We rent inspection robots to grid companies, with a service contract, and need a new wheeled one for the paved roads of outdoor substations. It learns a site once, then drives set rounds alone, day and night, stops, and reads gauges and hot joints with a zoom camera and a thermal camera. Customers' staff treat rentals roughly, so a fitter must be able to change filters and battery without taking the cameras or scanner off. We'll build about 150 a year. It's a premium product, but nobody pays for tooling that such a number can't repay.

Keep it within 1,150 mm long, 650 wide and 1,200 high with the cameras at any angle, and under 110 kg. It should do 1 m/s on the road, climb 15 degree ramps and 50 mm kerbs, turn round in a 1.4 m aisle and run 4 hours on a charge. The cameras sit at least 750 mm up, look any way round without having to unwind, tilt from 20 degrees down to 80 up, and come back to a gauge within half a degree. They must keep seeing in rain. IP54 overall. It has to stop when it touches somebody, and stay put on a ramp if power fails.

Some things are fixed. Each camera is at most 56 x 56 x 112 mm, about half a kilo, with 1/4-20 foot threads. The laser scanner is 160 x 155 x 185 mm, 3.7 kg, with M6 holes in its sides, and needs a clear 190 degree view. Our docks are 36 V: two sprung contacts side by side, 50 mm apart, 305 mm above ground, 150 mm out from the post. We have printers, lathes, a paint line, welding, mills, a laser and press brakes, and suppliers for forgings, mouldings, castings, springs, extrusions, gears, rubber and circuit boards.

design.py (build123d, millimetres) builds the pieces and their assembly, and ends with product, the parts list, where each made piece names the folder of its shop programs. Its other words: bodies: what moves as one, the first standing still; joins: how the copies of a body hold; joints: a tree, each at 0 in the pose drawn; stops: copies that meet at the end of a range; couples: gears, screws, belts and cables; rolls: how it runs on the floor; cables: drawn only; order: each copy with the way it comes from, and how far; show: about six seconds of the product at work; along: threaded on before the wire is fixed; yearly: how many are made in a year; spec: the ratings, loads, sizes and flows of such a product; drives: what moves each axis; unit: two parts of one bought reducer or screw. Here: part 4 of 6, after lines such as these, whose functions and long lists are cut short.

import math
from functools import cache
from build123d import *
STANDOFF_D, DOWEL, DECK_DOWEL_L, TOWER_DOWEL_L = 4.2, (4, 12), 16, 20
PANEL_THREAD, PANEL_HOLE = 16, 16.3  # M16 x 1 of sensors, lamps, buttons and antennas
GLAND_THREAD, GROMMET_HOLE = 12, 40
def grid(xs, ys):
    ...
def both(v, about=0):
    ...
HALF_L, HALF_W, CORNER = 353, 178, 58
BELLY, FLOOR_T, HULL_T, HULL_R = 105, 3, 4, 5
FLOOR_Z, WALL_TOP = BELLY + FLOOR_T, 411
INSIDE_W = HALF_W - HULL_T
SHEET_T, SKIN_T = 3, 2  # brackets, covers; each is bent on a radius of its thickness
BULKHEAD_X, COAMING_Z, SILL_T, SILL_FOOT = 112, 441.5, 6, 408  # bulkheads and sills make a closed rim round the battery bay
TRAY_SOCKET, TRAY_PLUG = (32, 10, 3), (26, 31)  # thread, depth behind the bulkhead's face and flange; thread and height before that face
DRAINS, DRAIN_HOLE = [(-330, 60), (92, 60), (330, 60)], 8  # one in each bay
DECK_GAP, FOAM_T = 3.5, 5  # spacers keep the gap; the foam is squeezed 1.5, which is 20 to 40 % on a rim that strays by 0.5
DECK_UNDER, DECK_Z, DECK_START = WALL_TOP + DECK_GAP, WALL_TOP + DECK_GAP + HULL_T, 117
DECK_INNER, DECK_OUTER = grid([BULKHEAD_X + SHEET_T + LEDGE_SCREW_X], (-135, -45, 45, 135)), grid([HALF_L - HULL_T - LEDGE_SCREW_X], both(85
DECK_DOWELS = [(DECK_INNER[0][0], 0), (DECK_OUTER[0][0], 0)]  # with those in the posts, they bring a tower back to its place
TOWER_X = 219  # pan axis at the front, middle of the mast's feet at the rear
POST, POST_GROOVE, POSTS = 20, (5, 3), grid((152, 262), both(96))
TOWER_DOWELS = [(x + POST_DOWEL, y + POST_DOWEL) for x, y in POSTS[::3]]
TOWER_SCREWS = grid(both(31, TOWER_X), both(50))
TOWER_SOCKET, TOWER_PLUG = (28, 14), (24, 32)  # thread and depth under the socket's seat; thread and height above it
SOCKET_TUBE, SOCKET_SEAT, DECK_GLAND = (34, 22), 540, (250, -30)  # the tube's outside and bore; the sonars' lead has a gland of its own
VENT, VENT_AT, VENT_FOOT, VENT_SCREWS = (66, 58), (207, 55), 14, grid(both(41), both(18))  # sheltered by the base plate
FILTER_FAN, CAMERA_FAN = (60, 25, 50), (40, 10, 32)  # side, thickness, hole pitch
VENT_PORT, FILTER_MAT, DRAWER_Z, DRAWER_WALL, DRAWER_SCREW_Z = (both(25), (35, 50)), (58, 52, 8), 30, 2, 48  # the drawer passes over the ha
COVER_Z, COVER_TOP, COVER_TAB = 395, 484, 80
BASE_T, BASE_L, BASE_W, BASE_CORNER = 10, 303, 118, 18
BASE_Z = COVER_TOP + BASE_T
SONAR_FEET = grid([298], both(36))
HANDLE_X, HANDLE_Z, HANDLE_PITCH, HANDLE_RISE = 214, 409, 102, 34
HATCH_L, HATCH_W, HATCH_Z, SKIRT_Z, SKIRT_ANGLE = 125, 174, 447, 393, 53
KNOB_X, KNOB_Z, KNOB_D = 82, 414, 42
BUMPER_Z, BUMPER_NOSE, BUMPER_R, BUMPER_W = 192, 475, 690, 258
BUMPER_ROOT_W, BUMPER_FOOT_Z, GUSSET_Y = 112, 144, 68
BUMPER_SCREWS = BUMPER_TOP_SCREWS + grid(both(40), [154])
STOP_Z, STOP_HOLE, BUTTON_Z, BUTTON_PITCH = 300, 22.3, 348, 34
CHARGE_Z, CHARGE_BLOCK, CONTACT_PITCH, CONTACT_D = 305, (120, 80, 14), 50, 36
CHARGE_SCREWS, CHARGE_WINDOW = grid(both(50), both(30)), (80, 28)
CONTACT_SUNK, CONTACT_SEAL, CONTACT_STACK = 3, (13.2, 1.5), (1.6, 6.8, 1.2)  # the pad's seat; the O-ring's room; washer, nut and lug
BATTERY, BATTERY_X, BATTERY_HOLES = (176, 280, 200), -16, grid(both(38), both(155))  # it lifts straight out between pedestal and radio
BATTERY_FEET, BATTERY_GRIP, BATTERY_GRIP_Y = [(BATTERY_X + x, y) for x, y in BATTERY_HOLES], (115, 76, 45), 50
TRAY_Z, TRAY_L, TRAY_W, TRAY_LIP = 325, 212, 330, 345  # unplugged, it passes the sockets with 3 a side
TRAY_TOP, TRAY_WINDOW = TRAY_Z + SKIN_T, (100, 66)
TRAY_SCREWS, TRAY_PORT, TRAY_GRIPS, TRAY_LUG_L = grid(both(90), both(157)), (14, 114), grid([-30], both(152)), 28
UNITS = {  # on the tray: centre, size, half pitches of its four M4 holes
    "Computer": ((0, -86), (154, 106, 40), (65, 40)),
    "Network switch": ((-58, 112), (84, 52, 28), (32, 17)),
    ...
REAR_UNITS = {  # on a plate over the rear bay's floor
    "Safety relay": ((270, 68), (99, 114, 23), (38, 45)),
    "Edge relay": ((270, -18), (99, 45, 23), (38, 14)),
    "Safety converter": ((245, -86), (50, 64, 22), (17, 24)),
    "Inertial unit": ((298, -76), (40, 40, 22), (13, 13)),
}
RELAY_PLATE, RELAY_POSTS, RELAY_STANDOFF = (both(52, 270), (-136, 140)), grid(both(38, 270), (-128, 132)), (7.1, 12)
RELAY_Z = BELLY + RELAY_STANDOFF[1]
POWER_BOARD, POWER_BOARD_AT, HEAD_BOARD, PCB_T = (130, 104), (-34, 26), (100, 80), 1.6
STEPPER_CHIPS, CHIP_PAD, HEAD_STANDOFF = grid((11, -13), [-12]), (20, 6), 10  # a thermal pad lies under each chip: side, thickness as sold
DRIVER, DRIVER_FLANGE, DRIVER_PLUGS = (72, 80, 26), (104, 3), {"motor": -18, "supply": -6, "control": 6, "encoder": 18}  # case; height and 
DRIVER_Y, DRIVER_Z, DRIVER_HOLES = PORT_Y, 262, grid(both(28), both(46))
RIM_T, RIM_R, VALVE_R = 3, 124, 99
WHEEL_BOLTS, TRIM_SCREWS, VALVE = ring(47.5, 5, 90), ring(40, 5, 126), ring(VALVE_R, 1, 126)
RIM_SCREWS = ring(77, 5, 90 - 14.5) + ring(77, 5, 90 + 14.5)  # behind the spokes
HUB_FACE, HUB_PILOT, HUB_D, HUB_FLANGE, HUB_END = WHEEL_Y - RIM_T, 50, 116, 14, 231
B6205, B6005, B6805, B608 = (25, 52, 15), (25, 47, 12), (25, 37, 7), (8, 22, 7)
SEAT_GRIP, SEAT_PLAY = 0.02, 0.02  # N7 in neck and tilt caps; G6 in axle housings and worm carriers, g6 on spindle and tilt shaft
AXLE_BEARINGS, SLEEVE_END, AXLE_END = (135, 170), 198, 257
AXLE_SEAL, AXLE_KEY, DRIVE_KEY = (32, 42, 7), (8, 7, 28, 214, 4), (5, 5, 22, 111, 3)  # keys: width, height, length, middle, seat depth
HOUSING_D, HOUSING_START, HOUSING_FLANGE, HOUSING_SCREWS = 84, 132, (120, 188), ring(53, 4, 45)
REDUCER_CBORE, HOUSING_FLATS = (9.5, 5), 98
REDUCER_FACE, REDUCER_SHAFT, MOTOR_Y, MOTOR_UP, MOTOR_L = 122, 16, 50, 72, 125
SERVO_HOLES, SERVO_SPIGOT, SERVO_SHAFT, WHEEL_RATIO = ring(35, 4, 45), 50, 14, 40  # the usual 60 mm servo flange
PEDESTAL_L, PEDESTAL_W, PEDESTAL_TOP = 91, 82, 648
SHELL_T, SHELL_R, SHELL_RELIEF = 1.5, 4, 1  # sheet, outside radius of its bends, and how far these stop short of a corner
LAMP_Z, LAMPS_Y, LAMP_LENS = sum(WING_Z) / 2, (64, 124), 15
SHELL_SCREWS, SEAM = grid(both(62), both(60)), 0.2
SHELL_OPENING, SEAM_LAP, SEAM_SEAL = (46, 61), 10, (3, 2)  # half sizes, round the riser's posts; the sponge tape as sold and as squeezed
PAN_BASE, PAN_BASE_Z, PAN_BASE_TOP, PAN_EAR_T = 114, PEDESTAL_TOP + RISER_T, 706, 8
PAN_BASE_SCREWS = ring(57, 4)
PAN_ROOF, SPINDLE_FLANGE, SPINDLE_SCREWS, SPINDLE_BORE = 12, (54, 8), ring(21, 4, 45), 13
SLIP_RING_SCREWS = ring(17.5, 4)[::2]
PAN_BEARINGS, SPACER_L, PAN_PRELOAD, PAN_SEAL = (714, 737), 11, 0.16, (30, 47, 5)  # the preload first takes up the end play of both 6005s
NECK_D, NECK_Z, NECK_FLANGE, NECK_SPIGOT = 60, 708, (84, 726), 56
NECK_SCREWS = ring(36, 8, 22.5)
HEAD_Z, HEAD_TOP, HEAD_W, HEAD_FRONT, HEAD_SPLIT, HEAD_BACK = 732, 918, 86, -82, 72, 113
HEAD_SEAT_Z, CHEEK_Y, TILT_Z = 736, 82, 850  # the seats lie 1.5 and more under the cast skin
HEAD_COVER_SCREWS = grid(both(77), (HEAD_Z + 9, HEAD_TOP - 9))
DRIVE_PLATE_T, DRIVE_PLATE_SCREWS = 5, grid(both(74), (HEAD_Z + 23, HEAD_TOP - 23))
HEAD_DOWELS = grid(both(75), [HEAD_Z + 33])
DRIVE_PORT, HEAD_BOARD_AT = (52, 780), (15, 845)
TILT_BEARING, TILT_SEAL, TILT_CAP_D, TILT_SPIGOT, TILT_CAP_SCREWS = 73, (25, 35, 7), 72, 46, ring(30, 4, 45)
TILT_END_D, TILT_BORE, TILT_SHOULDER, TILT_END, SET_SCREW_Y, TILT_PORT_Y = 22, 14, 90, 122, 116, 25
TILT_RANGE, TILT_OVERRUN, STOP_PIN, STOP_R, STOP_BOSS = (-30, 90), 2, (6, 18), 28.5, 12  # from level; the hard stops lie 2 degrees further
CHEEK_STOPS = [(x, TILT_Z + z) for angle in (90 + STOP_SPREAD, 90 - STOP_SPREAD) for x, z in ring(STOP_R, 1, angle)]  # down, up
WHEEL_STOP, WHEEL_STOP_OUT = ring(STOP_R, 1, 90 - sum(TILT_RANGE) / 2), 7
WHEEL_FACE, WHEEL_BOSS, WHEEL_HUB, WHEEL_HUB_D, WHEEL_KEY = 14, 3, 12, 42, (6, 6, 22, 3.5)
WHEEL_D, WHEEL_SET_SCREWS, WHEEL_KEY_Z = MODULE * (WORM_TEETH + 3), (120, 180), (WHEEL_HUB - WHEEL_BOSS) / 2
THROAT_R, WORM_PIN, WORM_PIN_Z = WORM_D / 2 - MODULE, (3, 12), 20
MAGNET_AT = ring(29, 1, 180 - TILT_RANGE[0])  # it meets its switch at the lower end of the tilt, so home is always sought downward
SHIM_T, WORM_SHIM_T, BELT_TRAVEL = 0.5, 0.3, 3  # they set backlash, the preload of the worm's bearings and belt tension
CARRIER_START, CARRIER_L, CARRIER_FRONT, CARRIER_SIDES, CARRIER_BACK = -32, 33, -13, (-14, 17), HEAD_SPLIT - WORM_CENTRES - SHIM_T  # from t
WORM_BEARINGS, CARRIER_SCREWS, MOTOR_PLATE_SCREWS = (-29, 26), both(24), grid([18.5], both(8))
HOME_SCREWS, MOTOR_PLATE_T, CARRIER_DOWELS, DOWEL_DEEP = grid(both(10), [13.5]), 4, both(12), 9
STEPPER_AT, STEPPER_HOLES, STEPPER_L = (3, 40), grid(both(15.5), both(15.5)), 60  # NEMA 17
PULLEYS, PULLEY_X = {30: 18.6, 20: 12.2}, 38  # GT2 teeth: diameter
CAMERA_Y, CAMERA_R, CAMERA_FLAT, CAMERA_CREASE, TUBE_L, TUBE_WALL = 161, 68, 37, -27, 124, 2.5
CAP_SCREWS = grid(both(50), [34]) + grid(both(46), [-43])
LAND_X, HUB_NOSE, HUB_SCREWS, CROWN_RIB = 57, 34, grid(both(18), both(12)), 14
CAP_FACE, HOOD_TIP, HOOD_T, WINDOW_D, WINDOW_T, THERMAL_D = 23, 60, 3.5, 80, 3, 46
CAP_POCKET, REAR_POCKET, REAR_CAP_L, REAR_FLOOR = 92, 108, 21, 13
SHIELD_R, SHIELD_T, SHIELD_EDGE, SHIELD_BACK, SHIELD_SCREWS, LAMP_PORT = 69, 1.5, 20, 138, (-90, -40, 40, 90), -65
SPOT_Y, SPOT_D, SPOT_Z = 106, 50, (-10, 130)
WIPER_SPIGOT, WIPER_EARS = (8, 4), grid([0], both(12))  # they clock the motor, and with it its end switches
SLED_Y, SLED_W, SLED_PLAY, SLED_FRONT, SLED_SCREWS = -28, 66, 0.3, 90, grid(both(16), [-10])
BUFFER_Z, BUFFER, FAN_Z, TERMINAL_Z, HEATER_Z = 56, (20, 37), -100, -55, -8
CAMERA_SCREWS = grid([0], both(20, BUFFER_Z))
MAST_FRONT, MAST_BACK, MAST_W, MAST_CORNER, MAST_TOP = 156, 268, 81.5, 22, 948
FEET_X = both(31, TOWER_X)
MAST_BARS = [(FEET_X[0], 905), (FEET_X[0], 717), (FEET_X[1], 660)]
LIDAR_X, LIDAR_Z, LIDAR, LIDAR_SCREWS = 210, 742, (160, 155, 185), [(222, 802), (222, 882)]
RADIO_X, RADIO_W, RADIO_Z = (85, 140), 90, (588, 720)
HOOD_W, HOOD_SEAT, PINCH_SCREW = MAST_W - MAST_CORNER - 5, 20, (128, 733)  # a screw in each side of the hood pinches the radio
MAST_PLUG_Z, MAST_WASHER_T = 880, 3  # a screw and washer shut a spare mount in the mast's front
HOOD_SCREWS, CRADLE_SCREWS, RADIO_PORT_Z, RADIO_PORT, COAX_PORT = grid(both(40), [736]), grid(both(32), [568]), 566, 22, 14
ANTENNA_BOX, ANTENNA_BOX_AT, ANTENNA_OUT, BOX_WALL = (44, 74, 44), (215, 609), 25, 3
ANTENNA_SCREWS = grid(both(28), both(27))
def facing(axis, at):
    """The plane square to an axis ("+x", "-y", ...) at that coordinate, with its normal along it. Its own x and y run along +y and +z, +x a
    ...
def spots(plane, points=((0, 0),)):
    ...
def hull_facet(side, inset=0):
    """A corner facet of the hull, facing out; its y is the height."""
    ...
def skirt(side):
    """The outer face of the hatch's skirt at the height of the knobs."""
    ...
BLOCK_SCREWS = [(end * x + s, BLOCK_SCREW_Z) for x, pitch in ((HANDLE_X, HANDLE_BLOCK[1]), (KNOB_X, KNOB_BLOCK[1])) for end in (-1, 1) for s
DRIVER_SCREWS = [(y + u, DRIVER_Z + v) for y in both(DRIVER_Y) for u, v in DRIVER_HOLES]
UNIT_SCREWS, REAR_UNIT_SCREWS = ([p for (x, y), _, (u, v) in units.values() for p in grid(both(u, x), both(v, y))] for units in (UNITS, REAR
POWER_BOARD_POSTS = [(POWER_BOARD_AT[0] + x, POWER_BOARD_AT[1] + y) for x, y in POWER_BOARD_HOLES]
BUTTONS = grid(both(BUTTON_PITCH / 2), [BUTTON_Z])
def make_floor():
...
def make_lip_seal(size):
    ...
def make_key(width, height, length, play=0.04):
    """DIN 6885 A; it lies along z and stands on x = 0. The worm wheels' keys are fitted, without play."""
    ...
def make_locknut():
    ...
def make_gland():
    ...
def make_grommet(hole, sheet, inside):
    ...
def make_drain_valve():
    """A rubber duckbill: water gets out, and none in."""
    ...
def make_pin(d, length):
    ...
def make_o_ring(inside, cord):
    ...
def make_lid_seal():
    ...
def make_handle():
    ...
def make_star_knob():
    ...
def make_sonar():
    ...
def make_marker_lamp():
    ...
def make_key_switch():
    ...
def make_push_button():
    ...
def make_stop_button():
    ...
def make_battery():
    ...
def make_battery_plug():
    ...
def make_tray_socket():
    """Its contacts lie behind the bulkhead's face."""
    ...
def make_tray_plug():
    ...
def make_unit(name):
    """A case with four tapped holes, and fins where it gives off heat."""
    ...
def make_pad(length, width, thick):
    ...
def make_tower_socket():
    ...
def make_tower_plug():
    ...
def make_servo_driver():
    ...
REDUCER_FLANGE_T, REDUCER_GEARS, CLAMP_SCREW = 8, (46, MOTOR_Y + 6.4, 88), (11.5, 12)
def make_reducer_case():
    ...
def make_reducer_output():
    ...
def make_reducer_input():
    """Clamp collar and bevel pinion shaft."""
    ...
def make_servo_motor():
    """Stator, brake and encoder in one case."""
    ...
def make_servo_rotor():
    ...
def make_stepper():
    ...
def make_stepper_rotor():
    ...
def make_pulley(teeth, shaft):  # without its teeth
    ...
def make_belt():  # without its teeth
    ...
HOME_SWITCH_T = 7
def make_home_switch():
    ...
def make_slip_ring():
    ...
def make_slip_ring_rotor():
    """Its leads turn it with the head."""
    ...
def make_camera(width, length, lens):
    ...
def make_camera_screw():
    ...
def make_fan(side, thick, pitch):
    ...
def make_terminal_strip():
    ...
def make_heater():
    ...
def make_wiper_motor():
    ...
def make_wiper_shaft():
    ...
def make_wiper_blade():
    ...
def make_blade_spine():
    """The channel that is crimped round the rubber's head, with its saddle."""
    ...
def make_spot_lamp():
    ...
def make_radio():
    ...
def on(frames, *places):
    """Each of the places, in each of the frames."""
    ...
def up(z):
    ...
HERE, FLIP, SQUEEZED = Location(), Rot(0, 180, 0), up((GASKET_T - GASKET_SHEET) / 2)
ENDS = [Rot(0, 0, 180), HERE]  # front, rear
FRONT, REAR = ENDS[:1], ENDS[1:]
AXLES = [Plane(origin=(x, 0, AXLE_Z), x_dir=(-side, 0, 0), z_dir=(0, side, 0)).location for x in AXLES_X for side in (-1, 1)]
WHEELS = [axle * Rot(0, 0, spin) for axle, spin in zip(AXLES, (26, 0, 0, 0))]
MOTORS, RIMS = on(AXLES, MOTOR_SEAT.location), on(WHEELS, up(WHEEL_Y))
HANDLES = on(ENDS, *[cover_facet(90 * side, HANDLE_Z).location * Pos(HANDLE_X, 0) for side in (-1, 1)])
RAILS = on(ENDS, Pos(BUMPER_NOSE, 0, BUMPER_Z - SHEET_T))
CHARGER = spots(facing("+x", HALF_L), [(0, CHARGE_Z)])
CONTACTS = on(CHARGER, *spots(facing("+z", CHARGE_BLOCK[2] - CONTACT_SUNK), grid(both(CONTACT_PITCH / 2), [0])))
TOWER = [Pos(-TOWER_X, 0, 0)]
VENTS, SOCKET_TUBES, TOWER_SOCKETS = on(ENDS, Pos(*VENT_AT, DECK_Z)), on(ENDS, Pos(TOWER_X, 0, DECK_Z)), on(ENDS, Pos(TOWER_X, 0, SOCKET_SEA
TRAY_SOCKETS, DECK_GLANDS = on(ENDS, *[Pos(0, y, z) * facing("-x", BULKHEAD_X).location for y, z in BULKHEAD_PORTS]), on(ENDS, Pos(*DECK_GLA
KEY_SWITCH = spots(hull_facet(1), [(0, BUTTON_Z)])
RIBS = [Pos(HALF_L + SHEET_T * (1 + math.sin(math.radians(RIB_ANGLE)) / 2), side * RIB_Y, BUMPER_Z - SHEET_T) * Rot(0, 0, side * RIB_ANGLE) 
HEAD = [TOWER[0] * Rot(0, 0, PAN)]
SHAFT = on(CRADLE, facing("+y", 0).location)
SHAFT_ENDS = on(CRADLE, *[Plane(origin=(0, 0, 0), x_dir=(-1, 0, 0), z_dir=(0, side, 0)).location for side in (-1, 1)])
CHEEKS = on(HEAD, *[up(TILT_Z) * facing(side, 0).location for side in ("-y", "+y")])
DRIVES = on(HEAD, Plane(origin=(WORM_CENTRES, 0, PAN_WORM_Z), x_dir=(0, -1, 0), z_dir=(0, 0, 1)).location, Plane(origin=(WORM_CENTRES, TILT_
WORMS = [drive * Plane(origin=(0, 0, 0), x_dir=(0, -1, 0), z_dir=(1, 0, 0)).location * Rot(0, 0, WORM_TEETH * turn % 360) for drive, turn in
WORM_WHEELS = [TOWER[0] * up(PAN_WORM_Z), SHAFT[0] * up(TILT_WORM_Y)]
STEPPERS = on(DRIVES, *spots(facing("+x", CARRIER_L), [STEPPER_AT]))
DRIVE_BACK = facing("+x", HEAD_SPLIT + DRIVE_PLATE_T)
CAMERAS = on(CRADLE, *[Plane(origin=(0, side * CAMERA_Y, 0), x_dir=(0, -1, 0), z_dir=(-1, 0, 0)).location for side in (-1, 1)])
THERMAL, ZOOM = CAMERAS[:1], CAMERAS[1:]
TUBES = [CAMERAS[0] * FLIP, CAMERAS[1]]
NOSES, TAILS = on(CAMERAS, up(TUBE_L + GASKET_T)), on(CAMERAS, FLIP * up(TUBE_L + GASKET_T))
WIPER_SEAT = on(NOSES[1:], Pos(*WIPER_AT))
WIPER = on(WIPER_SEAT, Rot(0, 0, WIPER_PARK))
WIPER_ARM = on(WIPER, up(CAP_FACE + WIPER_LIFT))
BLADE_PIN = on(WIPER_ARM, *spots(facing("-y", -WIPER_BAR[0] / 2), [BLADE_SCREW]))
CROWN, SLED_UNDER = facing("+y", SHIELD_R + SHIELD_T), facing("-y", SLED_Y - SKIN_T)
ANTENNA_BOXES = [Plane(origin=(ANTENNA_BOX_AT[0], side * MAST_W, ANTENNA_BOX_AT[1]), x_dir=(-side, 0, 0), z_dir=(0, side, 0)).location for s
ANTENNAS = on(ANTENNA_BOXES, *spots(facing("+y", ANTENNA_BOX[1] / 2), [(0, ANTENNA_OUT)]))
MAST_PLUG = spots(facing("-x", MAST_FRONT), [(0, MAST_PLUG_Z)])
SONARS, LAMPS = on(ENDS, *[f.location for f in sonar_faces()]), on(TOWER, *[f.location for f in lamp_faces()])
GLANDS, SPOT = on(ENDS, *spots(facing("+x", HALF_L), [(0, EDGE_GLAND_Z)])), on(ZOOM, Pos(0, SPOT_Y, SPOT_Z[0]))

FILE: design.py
def under(z, points):
    """Places that look down from height z."""
    return [Pos(x, y, z) * FLIP for x, y in points]


def behind(places, wall):
    return on(places, up(-wall) * FLIP)


def sides(y, points, inward=False):
    """Places at (x, z) on the two faces at -y and +y, looking out or in."""
    return [Pos(x, side * y, z) * facing("+y" if (side > 0) != inward else "-y", 0).location for side in (-1, 1) for x, z in points]


AT = {
    # chassis
    "Floor": [up(BELLY)],
    "Side wall": [facing("-y", y).location for y in (-INSIDE_W, HALF_W)],
    "Front wall": FRONT, "Rear wall": REAR, "Bulkhead": ENDS, "Deck": ENDS, "Sonar bracket": ENDS, "Front cover": FRONT, "Rear cover": REAR, "Hatch": [HERE], "Tray": [HERE],
    "Sill": [facing("-y", y).location for y in (SILL_T - INSIDE_W, INSIDE_W)], "Hatch gasket": [up(HATCH_Z - SKIN_T)],
    "Bulkhead ledge": on(ENDS, Pos(BULKHEAD_X + SHEET_T, 0, WALL_TOP)), "Wall ledge": on(ENDS, Pos(HALF_L - HULL_T, 0, WALL_TOP) * Rot(0, 0, 180)),
    "Deck gasket": ENDS, "Deck washer": on(ENDS, *under(DECK_UNDER, DECK_INNER + DECK_OUTER)), "Bracket nut": on(ENDS, *under(DECK_UNDER, SONAR_FEET)),
    "Tray lug": [Pos(x, side * INSIDE_W, TRAY_Z) * Rot(0, 0, -90 * side) for side, x in grid((-1, 1), both(TRAY_SCREWS[-1][0]))], "Drain valve": spots(facing("+z", FLOOR_Z), DRAINS),
    "Driver nut": on(ENDS, *spots(facing("-x", BULKHEAD_X), DRIVER_SCREWS)),
    "Bumper nut": on(ENDS, *spots(facing("-x", HALF_L - HULL_T), BUMPER_SCREWS)), "Battery nut": under(BELLY, BATTERY_FEET),
    "Tray socket": TRAY_SOCKETS, "Tray socket nut": behind(TRAY_SOCKETS, SHEET_T), "Tray plug": TRAY_SOCKETS,
    "Socket tube": SOCKET_TUBES, "Tower socket": TOWER_SOCKETS, "Tower socket nut": behind(SOCKET_TUBES, HULL_T), "Tower plug": TOWER_SOCKETS,
    "Deck gland": DECK_GLANDS, "Deck gland nut": behind(DECK_GLANDS, HULL_T),
    "Vent hood": VENTS, "Vent shelf": VENTS, "Vent screw": on(VENTS, *spots(facing("+z", SHELL_T), VENT_SCREWS)), "Vent nut": on(VENTS, *under(-HULL_T, VENT_SCREWS)),
    "Drawer nut": on(VENTS, *spots(facing("+x", DRAWER_FRONT + SHELL_T), [(0, DRAWER_SCREW_Z)])),
    "Filter fan": VENTS[:1], "Filter fan screw": on(VENTS[:1], *under(-HULL_T, FILTER_FAN_SCREWS)),
    "Filter drawer": VENTS, "Filter mat": on(VENTS, up(MAT_Z[0])), "Drawer screw": on(VENTS, *spots(facing("-x", DRAWER_FRONT - DRAWER_WALL), [(0, DRAWER_SCREW_Z)])),
    "Deck dowel": on(ENDS, *spots(facing("+z", DECK_Z - DECK_DOWEL_L), DECK_DOWELS)), "Tower dowel": on(ENDS, *spots(facing("+z", COVER_TOP - SKIN_T - DOWEL_DEEP), TOWER_DOWELS)),
    "Base grommet": on(ENDS, Pos(TOWER_X, 0, BASE_Z)),
    "Deck screw": on(ENDS, *spots(facing("+z", DECK_Z), DECK_INNER + DECK_OUTER)),
    "Tower post": on(ENDS, *spots(facing("+z", DECK_Z), POSTS)), "Post screw": on(ENDS, *under(DECK_UNDER, POSTS)),
    "Bracket screw": on(ENDS, *spots(facing("+z", DECK_Z + SKIN_T), SONAR_FEET)), "Sonar": SONARS, "Sonar nut": behind(SONARS, SKIN_T),
    "Base plate": on(ENDS, up(COVER_TOP)), "Base screw": on(ENDS, *spots(facing("+z", BASE_Z), POSTS)), "Tower screw": on(ENDS, *under(COVER_TOP, TOWER_SCREWS)),
    "Handle block": on(ENDS, *[Pos(x, 0) for x in both(HANDLE_X)]), "Knob block": on(ENDS, *[Pos(x, 0) for x in both(KNOB_X)]), "Block screw": sides(INSIDE_W, BLOCK_SCREWS, inward=True),
    "Handle": HANDLES, "Handle screw": on(HANDLES, *spots(facing("+z", 6), grid(both(HANDLE_PITCH / 2), [0]))),
    "Star knob": [p for side in (-1, 1) for p in spots(skirt(side), grid(both(KNOB_X), [0]))],
    "Bumper plate": ENDS, "Bumper gusset": on(ENDS, *[Pos(HALF_L + SHEET_T, y, BUMPER_Z - SHEET_T) * Plane.XZ.location for y in both(GUSSET_Y)]), "Bumper rib": on(ENDS, *RIBS), "Bumper rail": RAILS, "Safety edge": RAILS,
    "Bumper screw": on(ENDS, *spots(facing("+x", HALF_L + SHEET_T), BUMPER_SCREWS)), "Gland": GLANDS, "Gland nut": behind(GLANDS, HULL_T),
    "Stop button": spots(hull_facet(-1), [(0, STOP_Z)]), "Stop button nut": behind(spots(hull_facet(-1), [(0, STOP_Z)]), HULL_T),
    "Push button": spots(hull_facet(-1), BUTTONS), "Key switch": KEY_SWITCH, "Button nut": behind(spots(hull_facet(-1), BUTTONS) + KEY_SWITCH, HULL_T),
    "Charge block": CHARGER, "Charge contact": CONTACTS, "Contact seal": on(CONTACTS, up(-CONTACT_SEAL[1] / 2)),
    **{name: behind(CONTACTS, CHARGE_BLOCK[2] - CONTACT_SUNK + sum(CONTACT_STACK[:k])) for k, name in enumerate(("Contact washer", "Contact nut", "Contact lug", "Lug nut"))},
    "Charge screw": behind(on(CHARGER, *spots(Plane.XY, CHARGE_SCREWS)), HULL_T),
    # supply and control
    "Battery": [Pos(BATTERY_X, 0, FLOOR_Z)], "Battery screw": spots(facing("+z", FLOOR_Z + 4), BATTERY_FEET), "Battery plug": [Pos(*TRAY_PORT, FLOOR_Z + BATTERY[2])],
    "Tray screw": spots(facing("+z", TRAY_TOP), TRAY_SCREWS), "Unit screw": under(TRAY_Z, UNIT_SCREWS),
    "Relay standoff": spots(facing("+z", BELLY), RELAY_POSTS), "Relay plate": [up(RELAY_Z)], "Relay plate screw": spots(facing("+z", RELAY_Z + SKIN_T), RELAY_POSTS),
    **{name: [Pos(*centre, RELAY_Z + SKIN_T)] for name, (centre, _, _) in REAR_UNITS.items()}, "Rear unit screw": under(RELAY_Z, REAR_UNIT_SCREWS),
    **{name: [Pos(*centre, TRAY_TOP)] for name, (centre, _, _) in UNITS.items()},
    "Tray standoff": spots(facing("+z", TRAY_Z), POWER_BOARD_POSTS), "Power board": [Pos(*POWER_BOARD_AT, TRAY_Z + 8)], "Power board screw": spots(facing("+z", TRAY_Z + 8 + PCB_T), POWER_BOARD_POSTS),
    "Servo driver": on(ENDS, *spots(facing("+x", BULKHEAD_X + SHEET_T), grid(both(DRIVER_Y), [DRIVER_Z]))), "Driver screw": on(ENDS, *spots(facing("+x", BULKHEAD_X + SHEET_T + DRIVER_FLANGE[1]), DRIVER_SCREWS)),
    # wheels
    "Axle housing": AXLES, "Reducer flange": AXLES, "Reducer": AXLES, "Stub axle": WHEELS, "Seal sleeve": WHEELS, "Wheel hub": WHEELS, "Reducer output": WHEELS,
    "Axle bearing inner": on(AXLES, *map(up, AXLE_BEARINGS)), "Axle bearing outer": on(AXLES, *map(up, AXLE_BEARINGS)), "Axle seal": on(AXLES, up(BEARING_STOP + 2)),
    "Hub key": on(WHEELS, Pos(B6205[0] / 2 - AXLE_KEY[4], 0, AXLE_KEY[3])), "Drive key": on(WHEELS, Pos(REDUCER_SHAFT / 2 - DRIVE_KEY[4], 0, DRIVE_KEY[3])),
    "Axle washer": on(WHEELS, up(HUB_END)), "Axle nut": on(WHEELS, up(HUB_END + 6)),
    "Housing nut": on(AXLES, *under(INSIDE_W, HOUSING_SCREWS)), "Housing screw": on(AXLES, *spots(facing("+z", HOUSING_FLANGE[1]), HOUSING_SCREWS)),
    "Reducer screw": on(AXLES, *spots(facing("+z", HOUSING_FLANGE[1] - REDUCER_CBORE[1]), SERVO_HOLES)),
    "Reducer input": MOTORS, "Wheel motor": MOTORS, "Wheel motor rotor": MOTORS, "Motor screw": on(MOTORS, *under(-8, SERVO_HOLES)), "Clamp screw": on(MOTORS, *spots(facing("+x", 4), [CLAMP_SCREW])),
    "Rim half": on(RIMS, FLIP, HERE), "Tyre": RIMS, "Wheel trim": RIMS, "Wheel bolt": on(RIMS, *spots(facing("+z", RIM_T), WHEEL_BOLTS)), "Trim screw": on(RIMS, *spots(facing("+z", POST_FLOOR), TRIM_SCREWS)),
    "Rim screw": on(RIMS, *spots(facing("+z", RIM_T), RIM_SCREWS)), "Rim nut": on(RIMS, *under(-RIM_T, RIM_SCREWS)),
    # pedestal and pan axis
    "Riser post": on(TOWER, *spots(facing("+z", BASE_Z), RISER_POSTS)), "Riser plate": on(TOWER, up(PEDESTAL_TOP)), "Riser screw": on(TOWER, *spots(facing("+z", PAN_BASE_Z), RISER_POSTS)),
    "Pedestal front": TOWER, "Pedestal back": TOWER, "Shell nut": on(TOWER, *under(SHELL_Z[1] - SHELL_T, SHELL_SCREWS)), "Shell screw": on(TOWER, *spots(facing("+z", PAN_BASE_Z), SHELL_SCREWS)),
    "Left front wing": TOWER, "Right front wing": TOWER, "Left back wing": TOWER, "Right back wing": TOWER,
    "Left seam strip": TOWER, "Right seam strip": TOWER, "Seam seal": on(TOWER, Pos(SEAM_LAP, 0) * Rot(0, 0, 180), HERE),
    "Pedestal gasket": on(TOWER, up(BASE_Z)), "Riser gasket": on(TOWER, up(SHELL_Z[1]) * SQUEEZED),
    "Marker lamp": LAMPS, "Marker lamp lens": on(LAMPS, up(0.5)), "Marker lamp nut": behind(LAMPS, SHELL_T),
    "Pan base": on(TOWER, up(PAN_BASE_Z)), "Pan base screw": on(TOWER, *spots(facing("+z", PAN_BASE_Z + PAN_EAR_T), PAN_BASE_SCREWS)),
    "Pan spindle": TOWER, "Spindle screw": on(TOWER, *under(SPINDLE_FOOT, SPINDLE_SCREWS)),
    "Slip ring": on(TOWER, up(SPINDLE_FOOT)), "Slip ring rotor": on(TOWER, up(SPINDLE_FOOT)), "Slip ring screw": on(TOWER, *under(SPINDLE_FOOT - 2.5, SLIP_RING_SCREWS)),
    "Neck": HEAD, "Pan seal": on(HEAD, up(NECK_Z + PAN_SEAL[2]) * FLIP), "Neck screw": on(HEAD, *under(NECK_FLANGE[1], NECK_SCREWS)),
    "Pan bearing inner": on(HEAD, *map(up, PAN_BEARINGS)), "Pan bearing outer": on(HEAD, *map(up, PAN_OUTER_RINGS)), "Head bearing inner": on(CHEEKS, up(TILT_BEARING)), "Head bearing outer": on(CHEEKS, up(TILT_BEARING)),

    "Spacer": on(TOWER, up(PAN_BEARINGS[1] - SPACER_L)), "Tilt spacer": on(SHAFT, up(-TILT_BEARING)),
    "Worm wheel": WORM_WHEELS, "Wheel key": on(WORM_WHEELS, Pos(B6805[0] / 2 - WHEEL_KEY[3], 0, WHEEL_KEY_Z)),
    "Wheel set screw": on(WORM_WHEELS[1:], *[face.offset((WHEEL_BORE - SEAT_PLAY - WHEEL_HUB_D) / 2 + 8).location for face in WHEEL_SCREW_FACES]),
    "Stop pin": on(HEAD, *behind(spots(facing("-y", -CHEEK_Y), CHEEK_STOPS), 0)) + on(WORM_WHEELS[1:], *spots(facing("+z", -WHEEL_FACE / 2 - WHEEL_STOP_OUT), WHEEL_STOP)),
    "Home magnet": on(WORM_WHEELS, *spots(facing("+z", WHEEL_FACE / 2 - 3), MAGNET_AT)), "Spindle nut": on(TOWER, up(PAN_NUT_Z)),
    # head
    "Head body": HEAD, "Head cover": HEAD, "Head gasket": on(HEAD, facing("+x", HEAD_SPLIT).location * SQUEEZED), "Drive plate": on(HEAD, facing("+x", HEAD_SPLIT).location),
    "Head cover screw": on(HEAD, *spots(facing("+x", HEAD_BACK - COVER_CBORE), HEAD_COVER_SCREWS)), "Drive plate screw": on(HEAD, *spots(DRIVE_BACK, DRIVE_PLATE_SCREWS)), "Carrier screw": on(HEAD, *spots(DRIVE_BACK, CARRIER_SLOTS)),
    "Head dowel": on(HEAD, *spots(DRIVE_BACK.offset(-DOWEL[1]), HEAD_DOWELS)), "Carrier dowel": on(HEAD, *spots(DRIVE_BACK.offset(-DOWEL[1]), CARRIER_PINS)), "Worm shim": on(WORMS, up(WORM_BEARINGS[0] - WORM_SHIM_T)),
    "Head standoff": on(HEAD, *spots(facing("+x", HEAD_SPLIT), HEAD_BOARD_POSTS)), "Head board": on(HEAD, *spots(facing("+x", HEAD_SPLIT + HEAD_STANDOFF), [HEAD_BOARD_AT])),
    "Head board screw": on(HEAD, *spots(facing("+x", HEAD_SPLIT + HEAD_STANDOFF + PCB_T), HEAD_BOARD_POSTS)),
    "Thermal pad": on(HEAD, *spots(DRIVE_BACK, [(HEAD_BOARD_AT[0] + y, HEAD_BOARD_AT[1] + z) for y, z in STEPPER_CHIPS])),
    "Worm shaft": WORMS, "Worm pin": behind(on(WORMS, *spots(WORM_PIN_FACE, [(0, WORM_PIN_Z)])), 0),
    "Worm carrier": DRIVES, "Carrier shim": on(DRIVES, facing("-y", CARRIER_BACK + SHIM_T).location), "Worm": WORMS, "Worm bearing inner": on(WORMS, *map(up, WORM_BEARINGS)), "Worm bearing outer": on(WORMS, *map(up, WORM_BEARINGS)),
    "Motor plate": on(DRIVES, facing("+x", CARRIER_L).location), "Motor plate screw": on(DRIVES, *spots(facing("+x", CARRIER_L + MOTOR_PLATE_T), MOTOR_PLATE_SCREWS)),
    "Stepper": STEPPERS, "Stepper rotor": STEPPERS, "Stepper screw": on(STEPPERS, *spots(facing("+z", MOTOR_PLATE_T), STEPPER_HOLES)),
    "Worm pulley": on(WORMS, up(PULLEY_X)), "Motor pulley": on(STEPPERS, up(PULLEY_X - CARRIER_L)),
    "Pulley screw": [p for worm, stepper in zip(WORMS, STEPPERS) for p in (worm * spots(facing("+x", 8.5), [(0, PULLEY_X + 3.5)])[0], stepper * spots(facing("+x", 7), [(0, PULLEY_X - CARRIER_L + 3.5)])[0])],
    "Belt": on(DRIVES, facing("+x", PULLEY_X + 11.5).location * Rot(0, 0, math.degrees(math.atan2(STEPPER_AT[1], STEPPER_AT[0])))),
    "Home switch": on(DRIVES, facing("-y", CARRIER_FRONT).location), "Home switch screw": on(DRIVES, *spots(facing("-y", CARRIER_FRONT - HOME_SWITCH_T), HOME_SCREWS)),
    "Tilt shaft": SHAFT, "Tilt cap": CHEEKS, "Tilt seal": on(CHEEKS, up(TILT_BEARING + B6805[2])), "Tilt cap screw": on(CHEEKS, *spots(facing("+z", TILT_CAP_TOP), TILT_CAP_SCREWS)),
    # cameras
    "Camera hub": SHAFT_ENDS, "Hub set screw": on(SHAFT_ENDS, *spots(facing("+x", TILT_FLAT + 8), [(0, SET_SCREW_Y)])),
    "Camera tube": TUBES, "Hub screw": on(TUBES, *spots(facing("+x", HUB_SCREW_X), [(y, z) for z, y in HUB_SCREWS])),
    "Cap gasket": on(CAMERAS, up(TUBE_L) * SQUEEZED, FLIP * up(TUBE_L) * SQUEEZED), "Thermal cap": NOSES[:1], "Zoom cap": NOSES[1:], "Rear cap": TAILS,
    "Front cap screw": on(NOSES, *spots(facing("+z", CAP_FACE - CAP_CBORE), CAP_SCREWS)), "Rear cap screw": on(TAILS, *spots(facing("+z", REAR_CAP_L - CAP_CBORE), CAP_SCREWS)),
    "Zoom window": on(NOSES[1:], up(CAP_FACE - WINDOW_T)), "Thermal bezel": on(NOSES[:1], up(CAP_FACE - WINDOW_T)), "Thermal window": on(NOSES[:1], up(CAP_FACE - WINDOW_T + 1.5)),
    "Sun shield": CAMERAS, "Shield screw": on(THERMAL, *spots(CROWN, grid([0], SHIELD_SCREWS))) + on(ZOOM, *spots(CROWN.offset(SHEET_T), grid([0], SHIELD_SCREWS[:2])), *spots(CROWN, grid([0], SHIELD_SCREWS[2:]))),
    "Lamp bracket": ZOOM, "Spot lamp": SPOT, "Spot lamp lens": on(SPOT, up(SPOT_Z[1] - SPOT_Z[0] - 4)), "Spot lamp nut": behind(SPOT, SHEET_T),
    "Port plug": on(TUBES[:1], *spots(facing("+y", SHIELD_R - 1), [(0, LAMP_PORT)])), "Port bush": on(TUBES[1:], *spots(facing("+y", SHIELD_R - 1), [(0, LAMP_PORT)])),
    "Camera sled": CAMERAS, "Sled buffer": on(CAMERAS, *spots(SLED_UNDER, [(0, BUFFER_Z)])), "Sled screw": on(CAMERAS, *spots(facing("+z", SLED_BACK + SKIN_T), SLED_SCREWS)),
    "Thermal camera": THERMAL, "Zoom camera": ZOOM, "Camera screw": on(CAMERAS, *spots(SLED_UNDER, CAMERA_SCREWS)),
    "Fan": on(CAMERAS, *spots(facing("+y", SLED_Y), [(0, FAN_Z)])), "Terminal strip": on(CAMERAS, *spots(facing("+y", SLED_Y), [(0, TERMINAL_Z)])),
    "Fan screw": on(CAMERAS, *spots(SLED_UNDER, FAN_SCREWS + TERMINAL_SCREWS)), "Heater": on(CAMERAS, *spots(facing("+y", SLED_Y), [(0, HEATER_Z)])),
    "Wiper motor": WIPER_SEAT, "Wiper motor screw": on(WIPER_SEAT, *under(-2, WIPER_EARS)), "Wiper shaft": WIPER, "Wiper arm": WIPER_ARM, "Wiper spring": WIPER_ARM, "Wiper blade": WIPER_ARM,
    "Blade spine": WIPER_ARM, "Blade screw": BLADE_PIN, "Blade nut": behind(BLADE_PIN, WIPER_BAR[0]),
    "Wiper spring screw": on(WIPER_ARM, *spots(facing("+z", WIPER_BAR[1] + LEAF_T), LEAF_SCREWS)),
    "Wiper screw": on(WIPER, *spots(facing("-y", -WIPER_HUB[0] / 2), [(0, CAP_FACE + WIPER_LIFT + WIPER_HUB[1] / 2)])),
    # mast
    "Mast shell": REAR, "Mast panel": REAR, "Mast lid": REAR, "Lid seal": REAR, "Radio hood": REAR, "Radio cradle": REAR, "Radio": REAR,
    "Mast foot": [Pos(x, 0, BASE_Z) for x in FEET_X], "Mast bar": [Pos(x, 0, z) for x, z in MAST_BARS],
    "Mast screw": sides(MAST_W, MAST_SCREWS), "Lidar screw": sides(MAST_W, LIDAR_SCREWS), "Lidar shim": [facing("-y", y).location for y in (LIDAR_GAP - MAST_INSIDE, MAST_INSIDE)],
    "Panel screw": spots(facing("+x", PANEL_X + SKIN_T), PANEL_SCREWS), "Microphone nut": spots(facing("-x", PANEL_X), [(0, MAST_BARS[2][1])]),
    "Radio insert": spots(facing("+x", MAST_FRONT), CRADLE_SCREWS + HOOD_SCREWS), "Radio screw": spots(facing("+x", MAST_FRONT + SHEET_T), CRADLE_SCREWS + HOOD_SCREWS),
    "Hood insert": sides(HOOD_W, [PINCH_SCREW]), "Pinch screw": sides(RADIO_W / 2 + 10, [PINCH_SCREW]),
    "Mast plug nut": behind(MAST_PLUG, SHEET_T), "Mast plug washer": MAST_PLUG, "Mast plug": on(MAST_PLUG, up(MAST_WASHER_T)),
    "Radio grommet": spots(facing("+x", MAST_FRONT + SHEET_T), [(0, RADIO_PORT_Z)]), "Coax grommet": sides(MAST_W, [(ANTENNA_BOX_AT[0], ANTENNA_BOX_AT[1] - 15)]),
    "Lidar": [Pos(LIDAR_X, 0, LIDAR_Z)], "Lidar optics": [Pos(LIDAR_X, 0, LIDAR_Z)], "Microphone": spots(facing("+x", PANEL_X + SKIN_T), [(0, MAST_BARS[2][1])]),
    "Antenna box": ANTENNA_BOXES, "Antenna box nut": sides(MAST_INSIDE, ANTENNA_HOLES, inward=True), "Antenna box screw": on(ANTENNA_BOXES, *spots(facing("+z", BOX_WALL), ANTENNA_SCREWS)), "Antenna": ANTENNAS, "Antenna nut": behind(ANTENNAS, BOX_WALL),
}

# Screws without a locking nut get threadlocker, which also seals the threads that pass through hull, decks and head. A film of sealant lies under bumpers, wedges,
# posts, socket tubes, vent hoods, axle housings, the reducer screws' heads, charge block, neck, tilt caps, camera hubs and the lamp lead's bush. The worms run in grease. None is drawn
SCREWS = {  # stainless
    "Deck screw": "ISO7380 M5x16", "Post screw": "ISO7380 M5x12", "Bracket screw": "ISO7380 M5x10", "Base screw": "ISO10642 M5x25", "Tower screw": "ISO4762 M6x20",
    "Block screw": "ISO7380 M4x12", "Handle screw": "ISO7380 M5x16", "Bumper screw": "ISO4762 M6x12", "Charge screw": "ISO4762 M4x12", "Battery screw": "ISO4762 M6x12",
    "Tray screw": "ISO7380 M5x10", "Unit screw": "ISO7380 M4x8", "Power board screw": "ISO4762 M3x6", "Driver screw": "ISO7380 M4x10", "Relay plate screw": "ISO7380 M4x10", "Rear unit screw": "ISO7380 M4x8", "Vent screw": "ISO7380 M4x10",
    "Filter fan screw": "ISO7380 M3x12", "Blade screw": "ISO7380 M3x12",
    "Housing screw": "ISO4762 M6x20", "Reducer screw": "ISO4762 M5x70", "Motor screw": "ISO4762 M5x16", "Clamp screw": "ISO4762 M4x14", "Wheel bolt": "ISO4762 M8x20", "Trim screw": "ISO4762 M3x16", "Rim screw": "ISO4762 M5x14",
    "Riser screw": "ISO10642 M6x20", "Shell screw": "ISO10642 M4x14", "Pan base screw": "ISO4762 M6x16", "Spindle screw": "ISO4762 M4x14", "Slip ring screw": "ISO4762 M3x8",
    "Neck screw": "ISO4762 M4x16", "Head cover screw": "ISO4762 M4x45", "Drive plate screw": "ISO7380 M4x16", "Carrier screw": "ISO4762 M5x12",
    "Head board screw": "ISO4762 M3x6", "Motor plate screw": "ISO7380 M4x12", "Stepper screw": "ISO4762 M3x8", "Pulley screw": "ISO4026 M3x5", "Home switch screw": "ISO4762 M3x12",
    "Tilt cap screw": "ISO10642 M4x14", "Hub set screw": "ISO4026 M6x8", "Wheel set screw": "ISO4026 M6x8", "Hub screw": "ISO4762 M4x12", "Front cap screw": "ISO4762 M3x30", "Rear cap screw": "ISO4762 M3x25",
    "Shield screw": "ISO7380 M4x10", "Sled screw": "ISO4762 M3x6", "Fan screw": "ISO7380 M3x8", "Wiper screw": "ISO4026 M3x4", "Wiper motor screw": "ISO4762 M3x8", "Wiper spring screw": "ISO7380 M3x6",
    "Mast screw": "ISO7380 M5x12", "Lidar screw": "ISO7380 M6x12", "Panel screw": "ISO7380 M4x10", "Radio screw": "ISO7380 M4x10", "Antenna box screw": "ISO7380 M4x10", "Pinch screw": "ISO7380 M4x10", "Mast plug": "ISO4762 M6x12",
}


def placed(name, piece=None):
    return [place * (piece or make_screw(SCREWS[name])) for place in AT[name]]


if __name__ == "__main__":
    assembly = Compound(children=[
        *placed("Floor", make_floor()),  # Floor
        *placed("Side wall", make_side_wall()),  # Side wall
        *placed("Front wall", make_front_wall()),  # Front wall
        *placed("Rear wall", make_rear_wall()),  # Rear wall
        *placed("Bulkhead", make_bulkhead()),  # Bulkhead
        *placed("Deck", make_deck()),  # Deck
        *placed("Sonar bracket", make_sonar_bracket()),  # Sonar bracket
        *placed("Front cover", make_front_cover()),  # Front cover
        *placed("Rear cover", make_rear_cover()),  # Rear cover
        *placed("Hatch", make_hatch()),  # Hatch
        *placed("Tray", make_tray()),  # Tray
        *placed("Sill", make_sill()),  # Sill
        *placed("Hatch gasket", make_hatch_gasket()),  # Hatch gasket
        *placed("Bulkhead ledge", make_bulkhead_ledge()),  # Bulkhead ledge
        *placed("Wall ledge", make_wall_ledge()),  # Wall ledge
        *placed("Tray lug", make_tray_lug()),  # Tray lug
        *placed("Drain valve", make_drain_valve()),  # Drain valve
        *placed("Deck gasket", make_deck_gasket()),  # Deck gasket
        *placed("Deck washer", make_round((10, 0, DECK_GAP), hole=5.3)),  # Deck washer
        *placed("Bracket nut", make_clinch_nut(5)),  # Bracket nut
        *placed("Driver nut", make_clinch_nut(4)),  # Driver nut
        *placed("Bumper nut", make_clinch_nut(6)),  # Bumper nut
        *placed("Battery nut", make_clinch_nut(6)),  # Battery nut
        *placed("Tray socket", make_tray_socket()),  # Tray socket
        *placed("Tray socket nut", make_nut(TRAY_SOCKET[0], 36, 5)),  # Tray socket nut
        *placed("Tray plug", make_tray_plug()),  # Tray plug
        *placed("Socket tube", make_socket_tube()),  # Socket tube
        *placed("Deck gland", make_gland()),  # Deck gland
        *placed("Deck gland nut", make_nut(GLAND_THREAD, 18, 6)),  # Deck gland nut
        *placed("Deck dowel", make_pin(DOWEL[0], DECK_DOWEL_L)),  # Deck dowel
        *placed("Tower dowel", make_pin(DOWEL[0], TOWER_DOWEL_L)),  # Tower dowel
        *placed("Tower socket", make_tower_socket()),  # Tower socket
        *placed("Tower socket nut", make_nut(TOWER_SOCKET[0], 34, 5)),  # Tower socket nut
        *placed("Tower plug", make_tower_plug()),  # Tower plug
        *placed("Filter fan", make_fan(*FILTER_FAN)),  # Filter fan
        *placed("Filter fan screw"),  # Filter fan screw
        *placed("Vent hood", make_vent_hood()),  # Vent hood
        *placed("Vent shelf", make_vent_shelf()),  # Vent shelf
        *placed("Vent nut", make_clinch_nut(4)),  # Vent nut
        *placed("Drawer nut", make_clinch_nut(4)),  # Drawer nut
        *placed("Filter drawer", make_filter_drawer()),  # Filter drawer
        *placed("Filter mat", make_pad(*FILTER_MAT)),  # Filter mat
        *placed("Drawer screw", make_round((4, -8, 0), (8, 0, 6), (16, 6, 9.5))),  # Drawer screw
        *placed("Vent screw"),  # Vent screw
        *placed("Base grommet", make_grommet(GROMMET_HOLE, BASE_T, SOCKET_TUBE[0])),  # Base grommet
        *placed("Deck screw"),  # Deck screw
        *placed("Tower post", make_tower_post()),  # Tower post
        *placed("Post screw"),  # Post screw
        *placed("Bracket screw"),  # Bracket screw
        *placed("Sonar", make_sonar()),  # Sonar
        *placed("Sonar nut", make_nut(PANEL_THREAD, 19, 4)),  # Sonar nut
        *placed("Base plate", make_base_plate()),  # Base plate
        *placed("Base screw"),  # Base screw
        *placed("Tower screw"),  # Tower screw
        *placed("Handle block", make_handle_block()),  # Handle block
        *placed("Knob block", make_knob_block()),  # Knob block
        *placed("Block screw"),  # Block screw
        *placed("Handle", make_handle()),  # Handle
        *placed("Handle screw"),  # Handle screw
        *placed("Star knob", make_star_knob()),  # Star knob
        *placed("Bumper plate", make_bumper_plate()),  # Bumper plate
        *placed("Bumper gusset", make_bumper_gusset()),  # Bumper gusset
        *placed("Bumper rib", make_bumper_rib()),  # Bumper rib
        *placed("Bumper rail", make_bumper_rail()),  # Bumper rail
        *placed("Safety edge", make_safety_edge()),  # Safety edge
        *placed("Bumper screw"),  # Bumper screw
        *placed("Gland", make_gland()),  # Gland
        *placed("Gland nut", make_nut(GLAND_THREAD, 18, 6)),  # Gland nut
        *placed("Stop button", make_stop_button()),  # Stop button
        *placed("Stop button nut", make_nut(22, 27, 6)),  # Stop button nut
        *placed("Push button", make_push_button()),  # Push button
        *placed("Key switch", make_key_switch()),  # Key switch
        *placed("Button nut", make_nut(PANEL_THREAD, 19, 4)),  # Button nut
        *placed("Charge block", make_charge_block()),  # Charge block
        *placed("Charge contact", make_charge_contact()),  # Charge contact
        *placed("Contact washer", make_round((16, 0, CONTACT_STACK[0]), hole=8.4)),  # Contact washer
        *placed("Contact nut", make_nut(8, 13, CONTACT_STACK[1])),  # Contact nut
        *placed("Contact seal", make_o_ring(8, 2)),  # Contact seal
        *placed("Contact lug", make_round((15, 0, CONTACT_STACK[2]), hole=8.4)),  # Contact lug
        *placed("Lug nut", make_nut(8, 13, 6.8, 2.4)),  # Lug nut
        *placed("Charge screw"),  # Charge screw
        *placed("Battery", make_battery()),  # Battery
        *placed("Battery plug", make_battery_plug()),  # Battery plug
        *placed("Battery screw"),  # Battery screw
        *placed("Tray screw"),  # Tray screw
        *placed("Unit screw"),  # Unit screw
        *placed("Computer", make_unit("Computer")),  # Computer
        *placed("Network switch", make_unit("Network switch")),  # Network switch
        *placed("Converter", make_unit("Converter")),  # Converter
        *placed("Contactor", make_unit("Contactor")),  # Contactor
        *placed("Fuse block", make_unit("Fuse block")),  # Fuse block
        *placed("Safety relay", make_unit("Safety relay")),  # Safety relay
        *placed("Edge relay", make_unit("Edge relay")),  # Edge relay
        *placed("Safety converter", make_unit("Safety converter")),  # Safety converter
        *placed("Relay plate", make_relay_plate()),  # Relay plate
        *placed("Relay standoff", make_round((RELAY_STANDOFF[0], 0, RELAY_STANDOFF[1]), hole=4)),  # Relay standoff
        *placed("Relay plate screw"),  # Relay plate screw
        *placed("Rear unit screw"),  # Rear unit screw
        *placed("Inertial unit", make_unit("Inertial unit")),  # Inertial unit
        *placed("Tray standoff", make_round((STANDOFF_D, 0, 8), hole=3)),  # Tray standoff
        *placed("Power board", make_power_board()),  # Power board
        *placed("Power board screw"),  # Power board screw
        *placed("Servo driver", make_servo_driver()),  # Servo driver
        *placed("Driver screw"),  # Driver screw
        *placed("Axle housing", make_axle_housing()),  # Axle housing
        *placed("Reducer flange", make_reducer_flange()),  # Reducer flange
        *placed("Reducer", make_reducer_case()),  # Reducer
        *placed("Stub axle", make_stub_axle()),  # Stub axle
        *placed("Seal sleeve", make_seal_sleeve()),  # Seal sleeve
        *placed("Wheel hub", make_wheel_hub()),  # Wheel hub
        *placed("Reducer output", make_reducer_output()),  # Reducer output
        *placed("Axle bearing inner", make_inner_ring(B6205)),  # Axle bearing inner
        *placed("Axle bearing outer", make_outer_ring(B6205)),  # Axle bearing outer
        *placed("Axle seal", make_lip_seal(AXLE_SEAL)),  # Axle seal
        *placed("Hub key", make_key(*AXLE_KEY[:3])),  # Hub key
        *placed("Drive key", make_key(*DRIVE_KEY[:3])),  # Drive key
        *placed("Axle washer", make_round((40, 0, 6), hole=17)),  # Axle washer
        *placed("Axle nut", make_nut(16, 24, 14.8, 4.8)),  # Axle nut
        *placed("Housing screw"),  # Housing screw
        *placed("Housing nut", make_clinch_nut(6)),  # Housing nut
        *placed("Reducer screw"),  # Reducer screw
        *placed("Reducer input", make_reducer_input()),  # Reducer input
        *placed("Wheel motor", make_servo_motor()),  # Wheel motor
        *placed("Wheel motor rotor", make_servo_rotor()),  # Wheel motor rotor
        *placed("Motor screw"),  # Motor screw
        *placed("Clamp screw"),  # Clamp screw
        *placed("Rim half", make_rim_half()),  # Rim half
        *placed("Tyre", make_tyre()),  # Tyre
        *placed("Wheel trim", make_wheel_trim()),  # Wheel trim
        *placed("Wheel bolt"),  # Wheel bolt
        *placed("Trim screw"),  # Trim screw
        *placed("Rim screw"),  # Rim screw
        *placed("Rim nut", make_nut(5, 8, 4.7, 1.5)),  # Rim nut
        *placed("Riser post", make_riser_post()),  # Riser post
        *placed("Riser plate", make_riser_plate()),  # Riser plate
        *placed("Riser screw"),  # Riser screw
        *placed("Pedestal front", make_pedestal_front()),  # Pedestal front
        *placed("Pedestal back", make_pedestal_back()),  # Pedestal back
        *placed("Left front wing", make_left_front_wing()),  # Left front wing
        *placed("Right front wing", make_right_front_wing()),  # Right front wing
        *placed("Left back wing", make_left_back_wing()),  # Left back wing
        *placed("Right back wing", make_right_back_wing()),  # Right back wing
        *placed("Left seam strip", make_left_seam_strip()),  # Left seam strip
        *placed("Right seam strip", make_right_seam_strip()),  # Right seam strip
        *placed("Seam seal", make_seam_seal()),  # Seam seal
        *placed("Pedestal gasket", make_pedestal_gasket()),  # Pedestal gasket
        *placed("Riser gasket", make_riser_gasket()),  # Riser gasket
        *placed("Shell nut", make_clinch_nut(4)),  # Shell nut
        *placed("Shell screw"),  # Shell screw
        *placed("Marker lamp", make_marker_lamp()),  # Marker lamp
        *placed("Marker lamp lens", make_round((LAMP_LENS + 2, 0, 0.8), (LAMP_LENS, 0.8, 2))),  # Marker lamp lens
        *placed("Marker lamp nut", make_nut(PANEL_THREAD, 19, 4)),  # Marker lamp nut
        *placed("Pan base", make_pan_base()),  # Pan base
        *placed("Pan base screw"),  # Pan base screw
        *placed("Pan spindle", make_pan_spindle()),  # Pan spindle
        *placed("Spindle screw"),  # Spindle screw
        *placed("Slip ring", make_slip_ring()),  # Slip ring
        *placed("Slip ring rotor", make_slip_ring_rotor()),  # Slip ring rotor
        *placed("Slip ring screw"),  # Slip ring screw

        *placed("Neck", make_neck()),  # Neck
        *placed("Pan seal", make_lip_seal(PAN_SEAL)),  # Pan seal
        *placed("Neck screw"),  # Neck screw
        *placed("Pan bearing inner", make_inner_ring(B6005)),  # Pan bearing inner
        *placed("Pan bearing outer", make_outer_ring(B6005, PAN_PRELOAD / 2)),  # Pan bearing outer
        *placed("Head bearing inner", make_inner_ring(B6805)),  # Head bearing inner
        *placed("Head bearing outer", make_outer_ring(B6805)),  # Head bearing outer
        *placed("Spacer", make_spacer()),  # Spacer
        *placed("Tilt spacer", make_tilt_spacer()),  # Tilt spacer
        *placed("Worm wheel", make_worm_wheel()),  # Worm wheel
        *placed("Wheel key", make_key(*WHEEL_KEY[:3], play=0)),  # Wheel key
        *placed("Wheel set screw"),  # Wheel set screw
        *placed("Stop pin", make_pin(*STOP_PIN)),  # Stop pin
        *placed("Home magnet", make_round((6, 0, 3))),  # Home magnet
        *placed("Spindle nut", make_locknut()),  # Spindle nut
        *placed("Head body", make_head_body()),  # Head body
        *placed("Head cover", make_head_cover()),  # Head cover
        *placed("Head gasket", make_head_gasket()),  # Head gasket
        *placed("Drive plate", make_drive_plate()),  # Drive plate
        *placed("Head cover screw"),  # Head cover screw
        *placed("Drive plate screw"),  # Drive plate screw
        *placed("Carrier screw"),  # Carrier screw
        *placed("Head dowel", make_pin(*DOWEL)),  # Head dowel
        *placed("Carrier dowel", make_pin(*DOWEL)),  # Carrier dowel
        *placed("Head standoff", make_round((STANDOFF_D, 0, HEAD_STANDOFF), hole=3)),  # Head standoff
        *placed("Head board", make_head_board()),  # Head board
        *placed("Head board screw"),  # Head board screw
        *placed("Thermal pad", make_pad(CHIP_PAD[0], *CHIP_PAD)),  # Thermal pad
        *placed("Worm carrier", make_worm_carrier()),  # Worm carrier
        *placed("Carrier shim", make_carrier_shim()),  # Carrier shim
        *placed("Worm", make_worm()),  # Worm
        *placed("Worm shaft", make_worm_shaft()),  # Worm shaft
        *placed("Worm pin", make_pin(*WORM_PIN)),  # Worm pin
        *placed("Worm shim", make_round((B608[1] - 0.1, 0, WORM_SHIM_T), hole=16)),  # Worm shim
        *placed("Worm bearing inner", make_inner_ring(B608)),  # Worm bearing inner
        *placed("Worm bearing outer", make_outer_ring(B608)),  # Worm bearing outer
        *placed("Motor plate", make_motor_plate()),  # Motor plate
        *placed("Motor plate screw"),  # Motor plate screw
        *placed("Stepper", make_stepper()),  # Stepper
        *placed("Stepper rotor", make_stepper_rotor()),  # Stepper rotor
        *placed("Stepper screw"),  # Stepper screw
        *placed("Worm pulley", make_pulley(30, B608[0])),  # Worm pulley
        *placed("Motor pulley", make_pulley(20, 5)),  # Motor pulley
        *placed("Pulley screw"),  # Pulley screw
        *placed("Belt", make_belt()),  # Belt
        *placed("Home switch", make_home_switch()),  # Home switch
        *placed("Home switch screw"),  # Home switch screw
        *placed("Tilt shaft", make_tilt_shaft()),  # Tilt shaft
        *placed("Tilt cap", make_tilt_cap()),  # Tilt cap
        *placed("Tilt seal", make_lip_seal(TILT_SEAL)),  # Tilt seal
        *placed("Tilt cap screw"),  # Tilt cap screw
        *placed("Camera hub", make_camera_hub()),  # Camera hub
        *placed("Hub set screw"),  # Hub set screw
        *placed("Camera tube", make_camera_tube()),  # Camera tube
        *placed("Hub screw"),  # Hub screw
        *placed("Cap gasket", make_cap_gasket()),  # Cap gasket
        *placed("Thermal cap", make_thermal_cap()),  # Thermal cap
        *placed("Zoom cap", make_zoom_cap()),  # Zoom cap
        *placed("Rear cap", make_rear_cap()),  # Rear cap
        *placed("Front cap screw"),  # Front cap screw
        *placed("Rear cap screw"),  # Rear cap screw
        *placed("Zoom window", make_round((WINDOW_D, 0, WINDOW_T))),  # Zoom window
        *placed("Thermal bezel", make_thermal_bezel()),  # Thermal bezel
        *placed("Thermal window", make_round((THERMAL_D, 0, 2))),  # Thermal window
        *placed("Sun shield", make_sun_shield()),  # Sun shield
        *placed("Shield screw"),  # Shield screw
        *placed("Lamp bracket", make_lamp_bracket()),  # Lamp bracket
        *placed("Spot lamp", make_spot_lamp()),  # Spot lamp
        *placed("Spot lamp lens", make_round((SPOT_D - 7, 0, 3))),  # Spot lamp lens
        *placed("Spot lamp nut", make_nut(PANEL_THREAD, 19, 4)),  # Spot lamp nut
        *placed("Port plug", make_round((6.7, -6, 0))),  # Port plug
        *placed("Port bush", make_round((6.7, -6, 1), (7.8, 1, 7), hole=3)),  # Port bush
        *placed("Camera sled", make_camera_sled()),  # Camera sled
        *placed("Sled buffer", make_pin(*BUFFER)),  # Sled buffer
        *placed("Sled screw"),  # Sled screw
        *placed("Thermal camera", make_camera(56, 70, 50)),  # Thermal camera
        *placed("Zoom camera", make_camera(50, 86, 48)),  # Zoom camera
        *placed("Camera screw", make_camera_screw()),  # Camera screw
        *placed("Fan", make_fan(*CAMERA_FAN)),  # Fan
        *placed("Terminal strip", make_terminal_strip()),  # Terminal strip
        *placed("Fan screw"),  # Fan screw
        *placed("Heater", make_heater()),  # Heater
        *placed("Wiper motor", make_wiper_motor()),  # Wiper motor
        *placed("Wiper shaft", make_wiper_shaft()),  # Wiper shaft
        *placed("Wiper arm", make_wiper_arm()),  # Wiper arm
        *placed("Wiper spring", make_wiper_spring()),  # Wiper spring
        *placed("Wiper spring screw"),  # Wiper spring screw
        *placed("Wiper motor screw"),  # Wiper motor screw
        *placed("Wiper blade", make_wiper_blade()),  # Wiper blade
        *placed("Blade spine", make_blade_spine()),  # Blade spine
        *placed("Blade screw"),  # Blade screw
        *placed("Blade nut", make_nut(3, 5.5, 2.4, 1.6)),  # Blade nut
        *placed("Wiper screw"),  # Wiper screw
        *placed("Mast shell", make_mast_shell()),  # Mast shell
        *placed("Mast panel", make_mast_panel()),  # Mast panel
        *placed("Mast lid", make_mast_lid()),  # Mast lid
        *placed("Lid seal", make_lid_seal()),  # Lid seal
        *placed("Radio hood", make_radio_hood()),  # Radio hood
        *placed("Radio cradle", make_radio_cradle()),  # Radio cradle
        *placed("Radio", make_radio()),  # Radio
        *placed("Mast foot", make_mast_foot()),  # Mast foot
        *placed("Mast bar", make_mast_bar()),  # Mast bar
        *placed("Mast screw"),  # Mast screw
        *placed("Lidar screw"),  # Lidar screw
        *placed("Lidar shim", make_lidar_shim()),  # Lidar shim
        *placed("Panel screw"),  # Panel screw
        *placed("Radio insert", make_round((5, -8, 0), hole=4)),  # Radio insert
        *placed("Radio screw"),  # Radio screw
        *placed("Hood insert", make_round((5, -8, 0), hole=4)),  # Hood insert
        *placed("Pinch screw"),  # Pinch screw
        *placed("Mast plug nut", make_clinch_nut(6)),  # Mast plug nut
        *placed("Mast plug washer", make_round((17, 0, MAST_WASHER_T), hole=6.4)),  # Mast plug washer
        *placed("Mast plug"),  # Mast plug
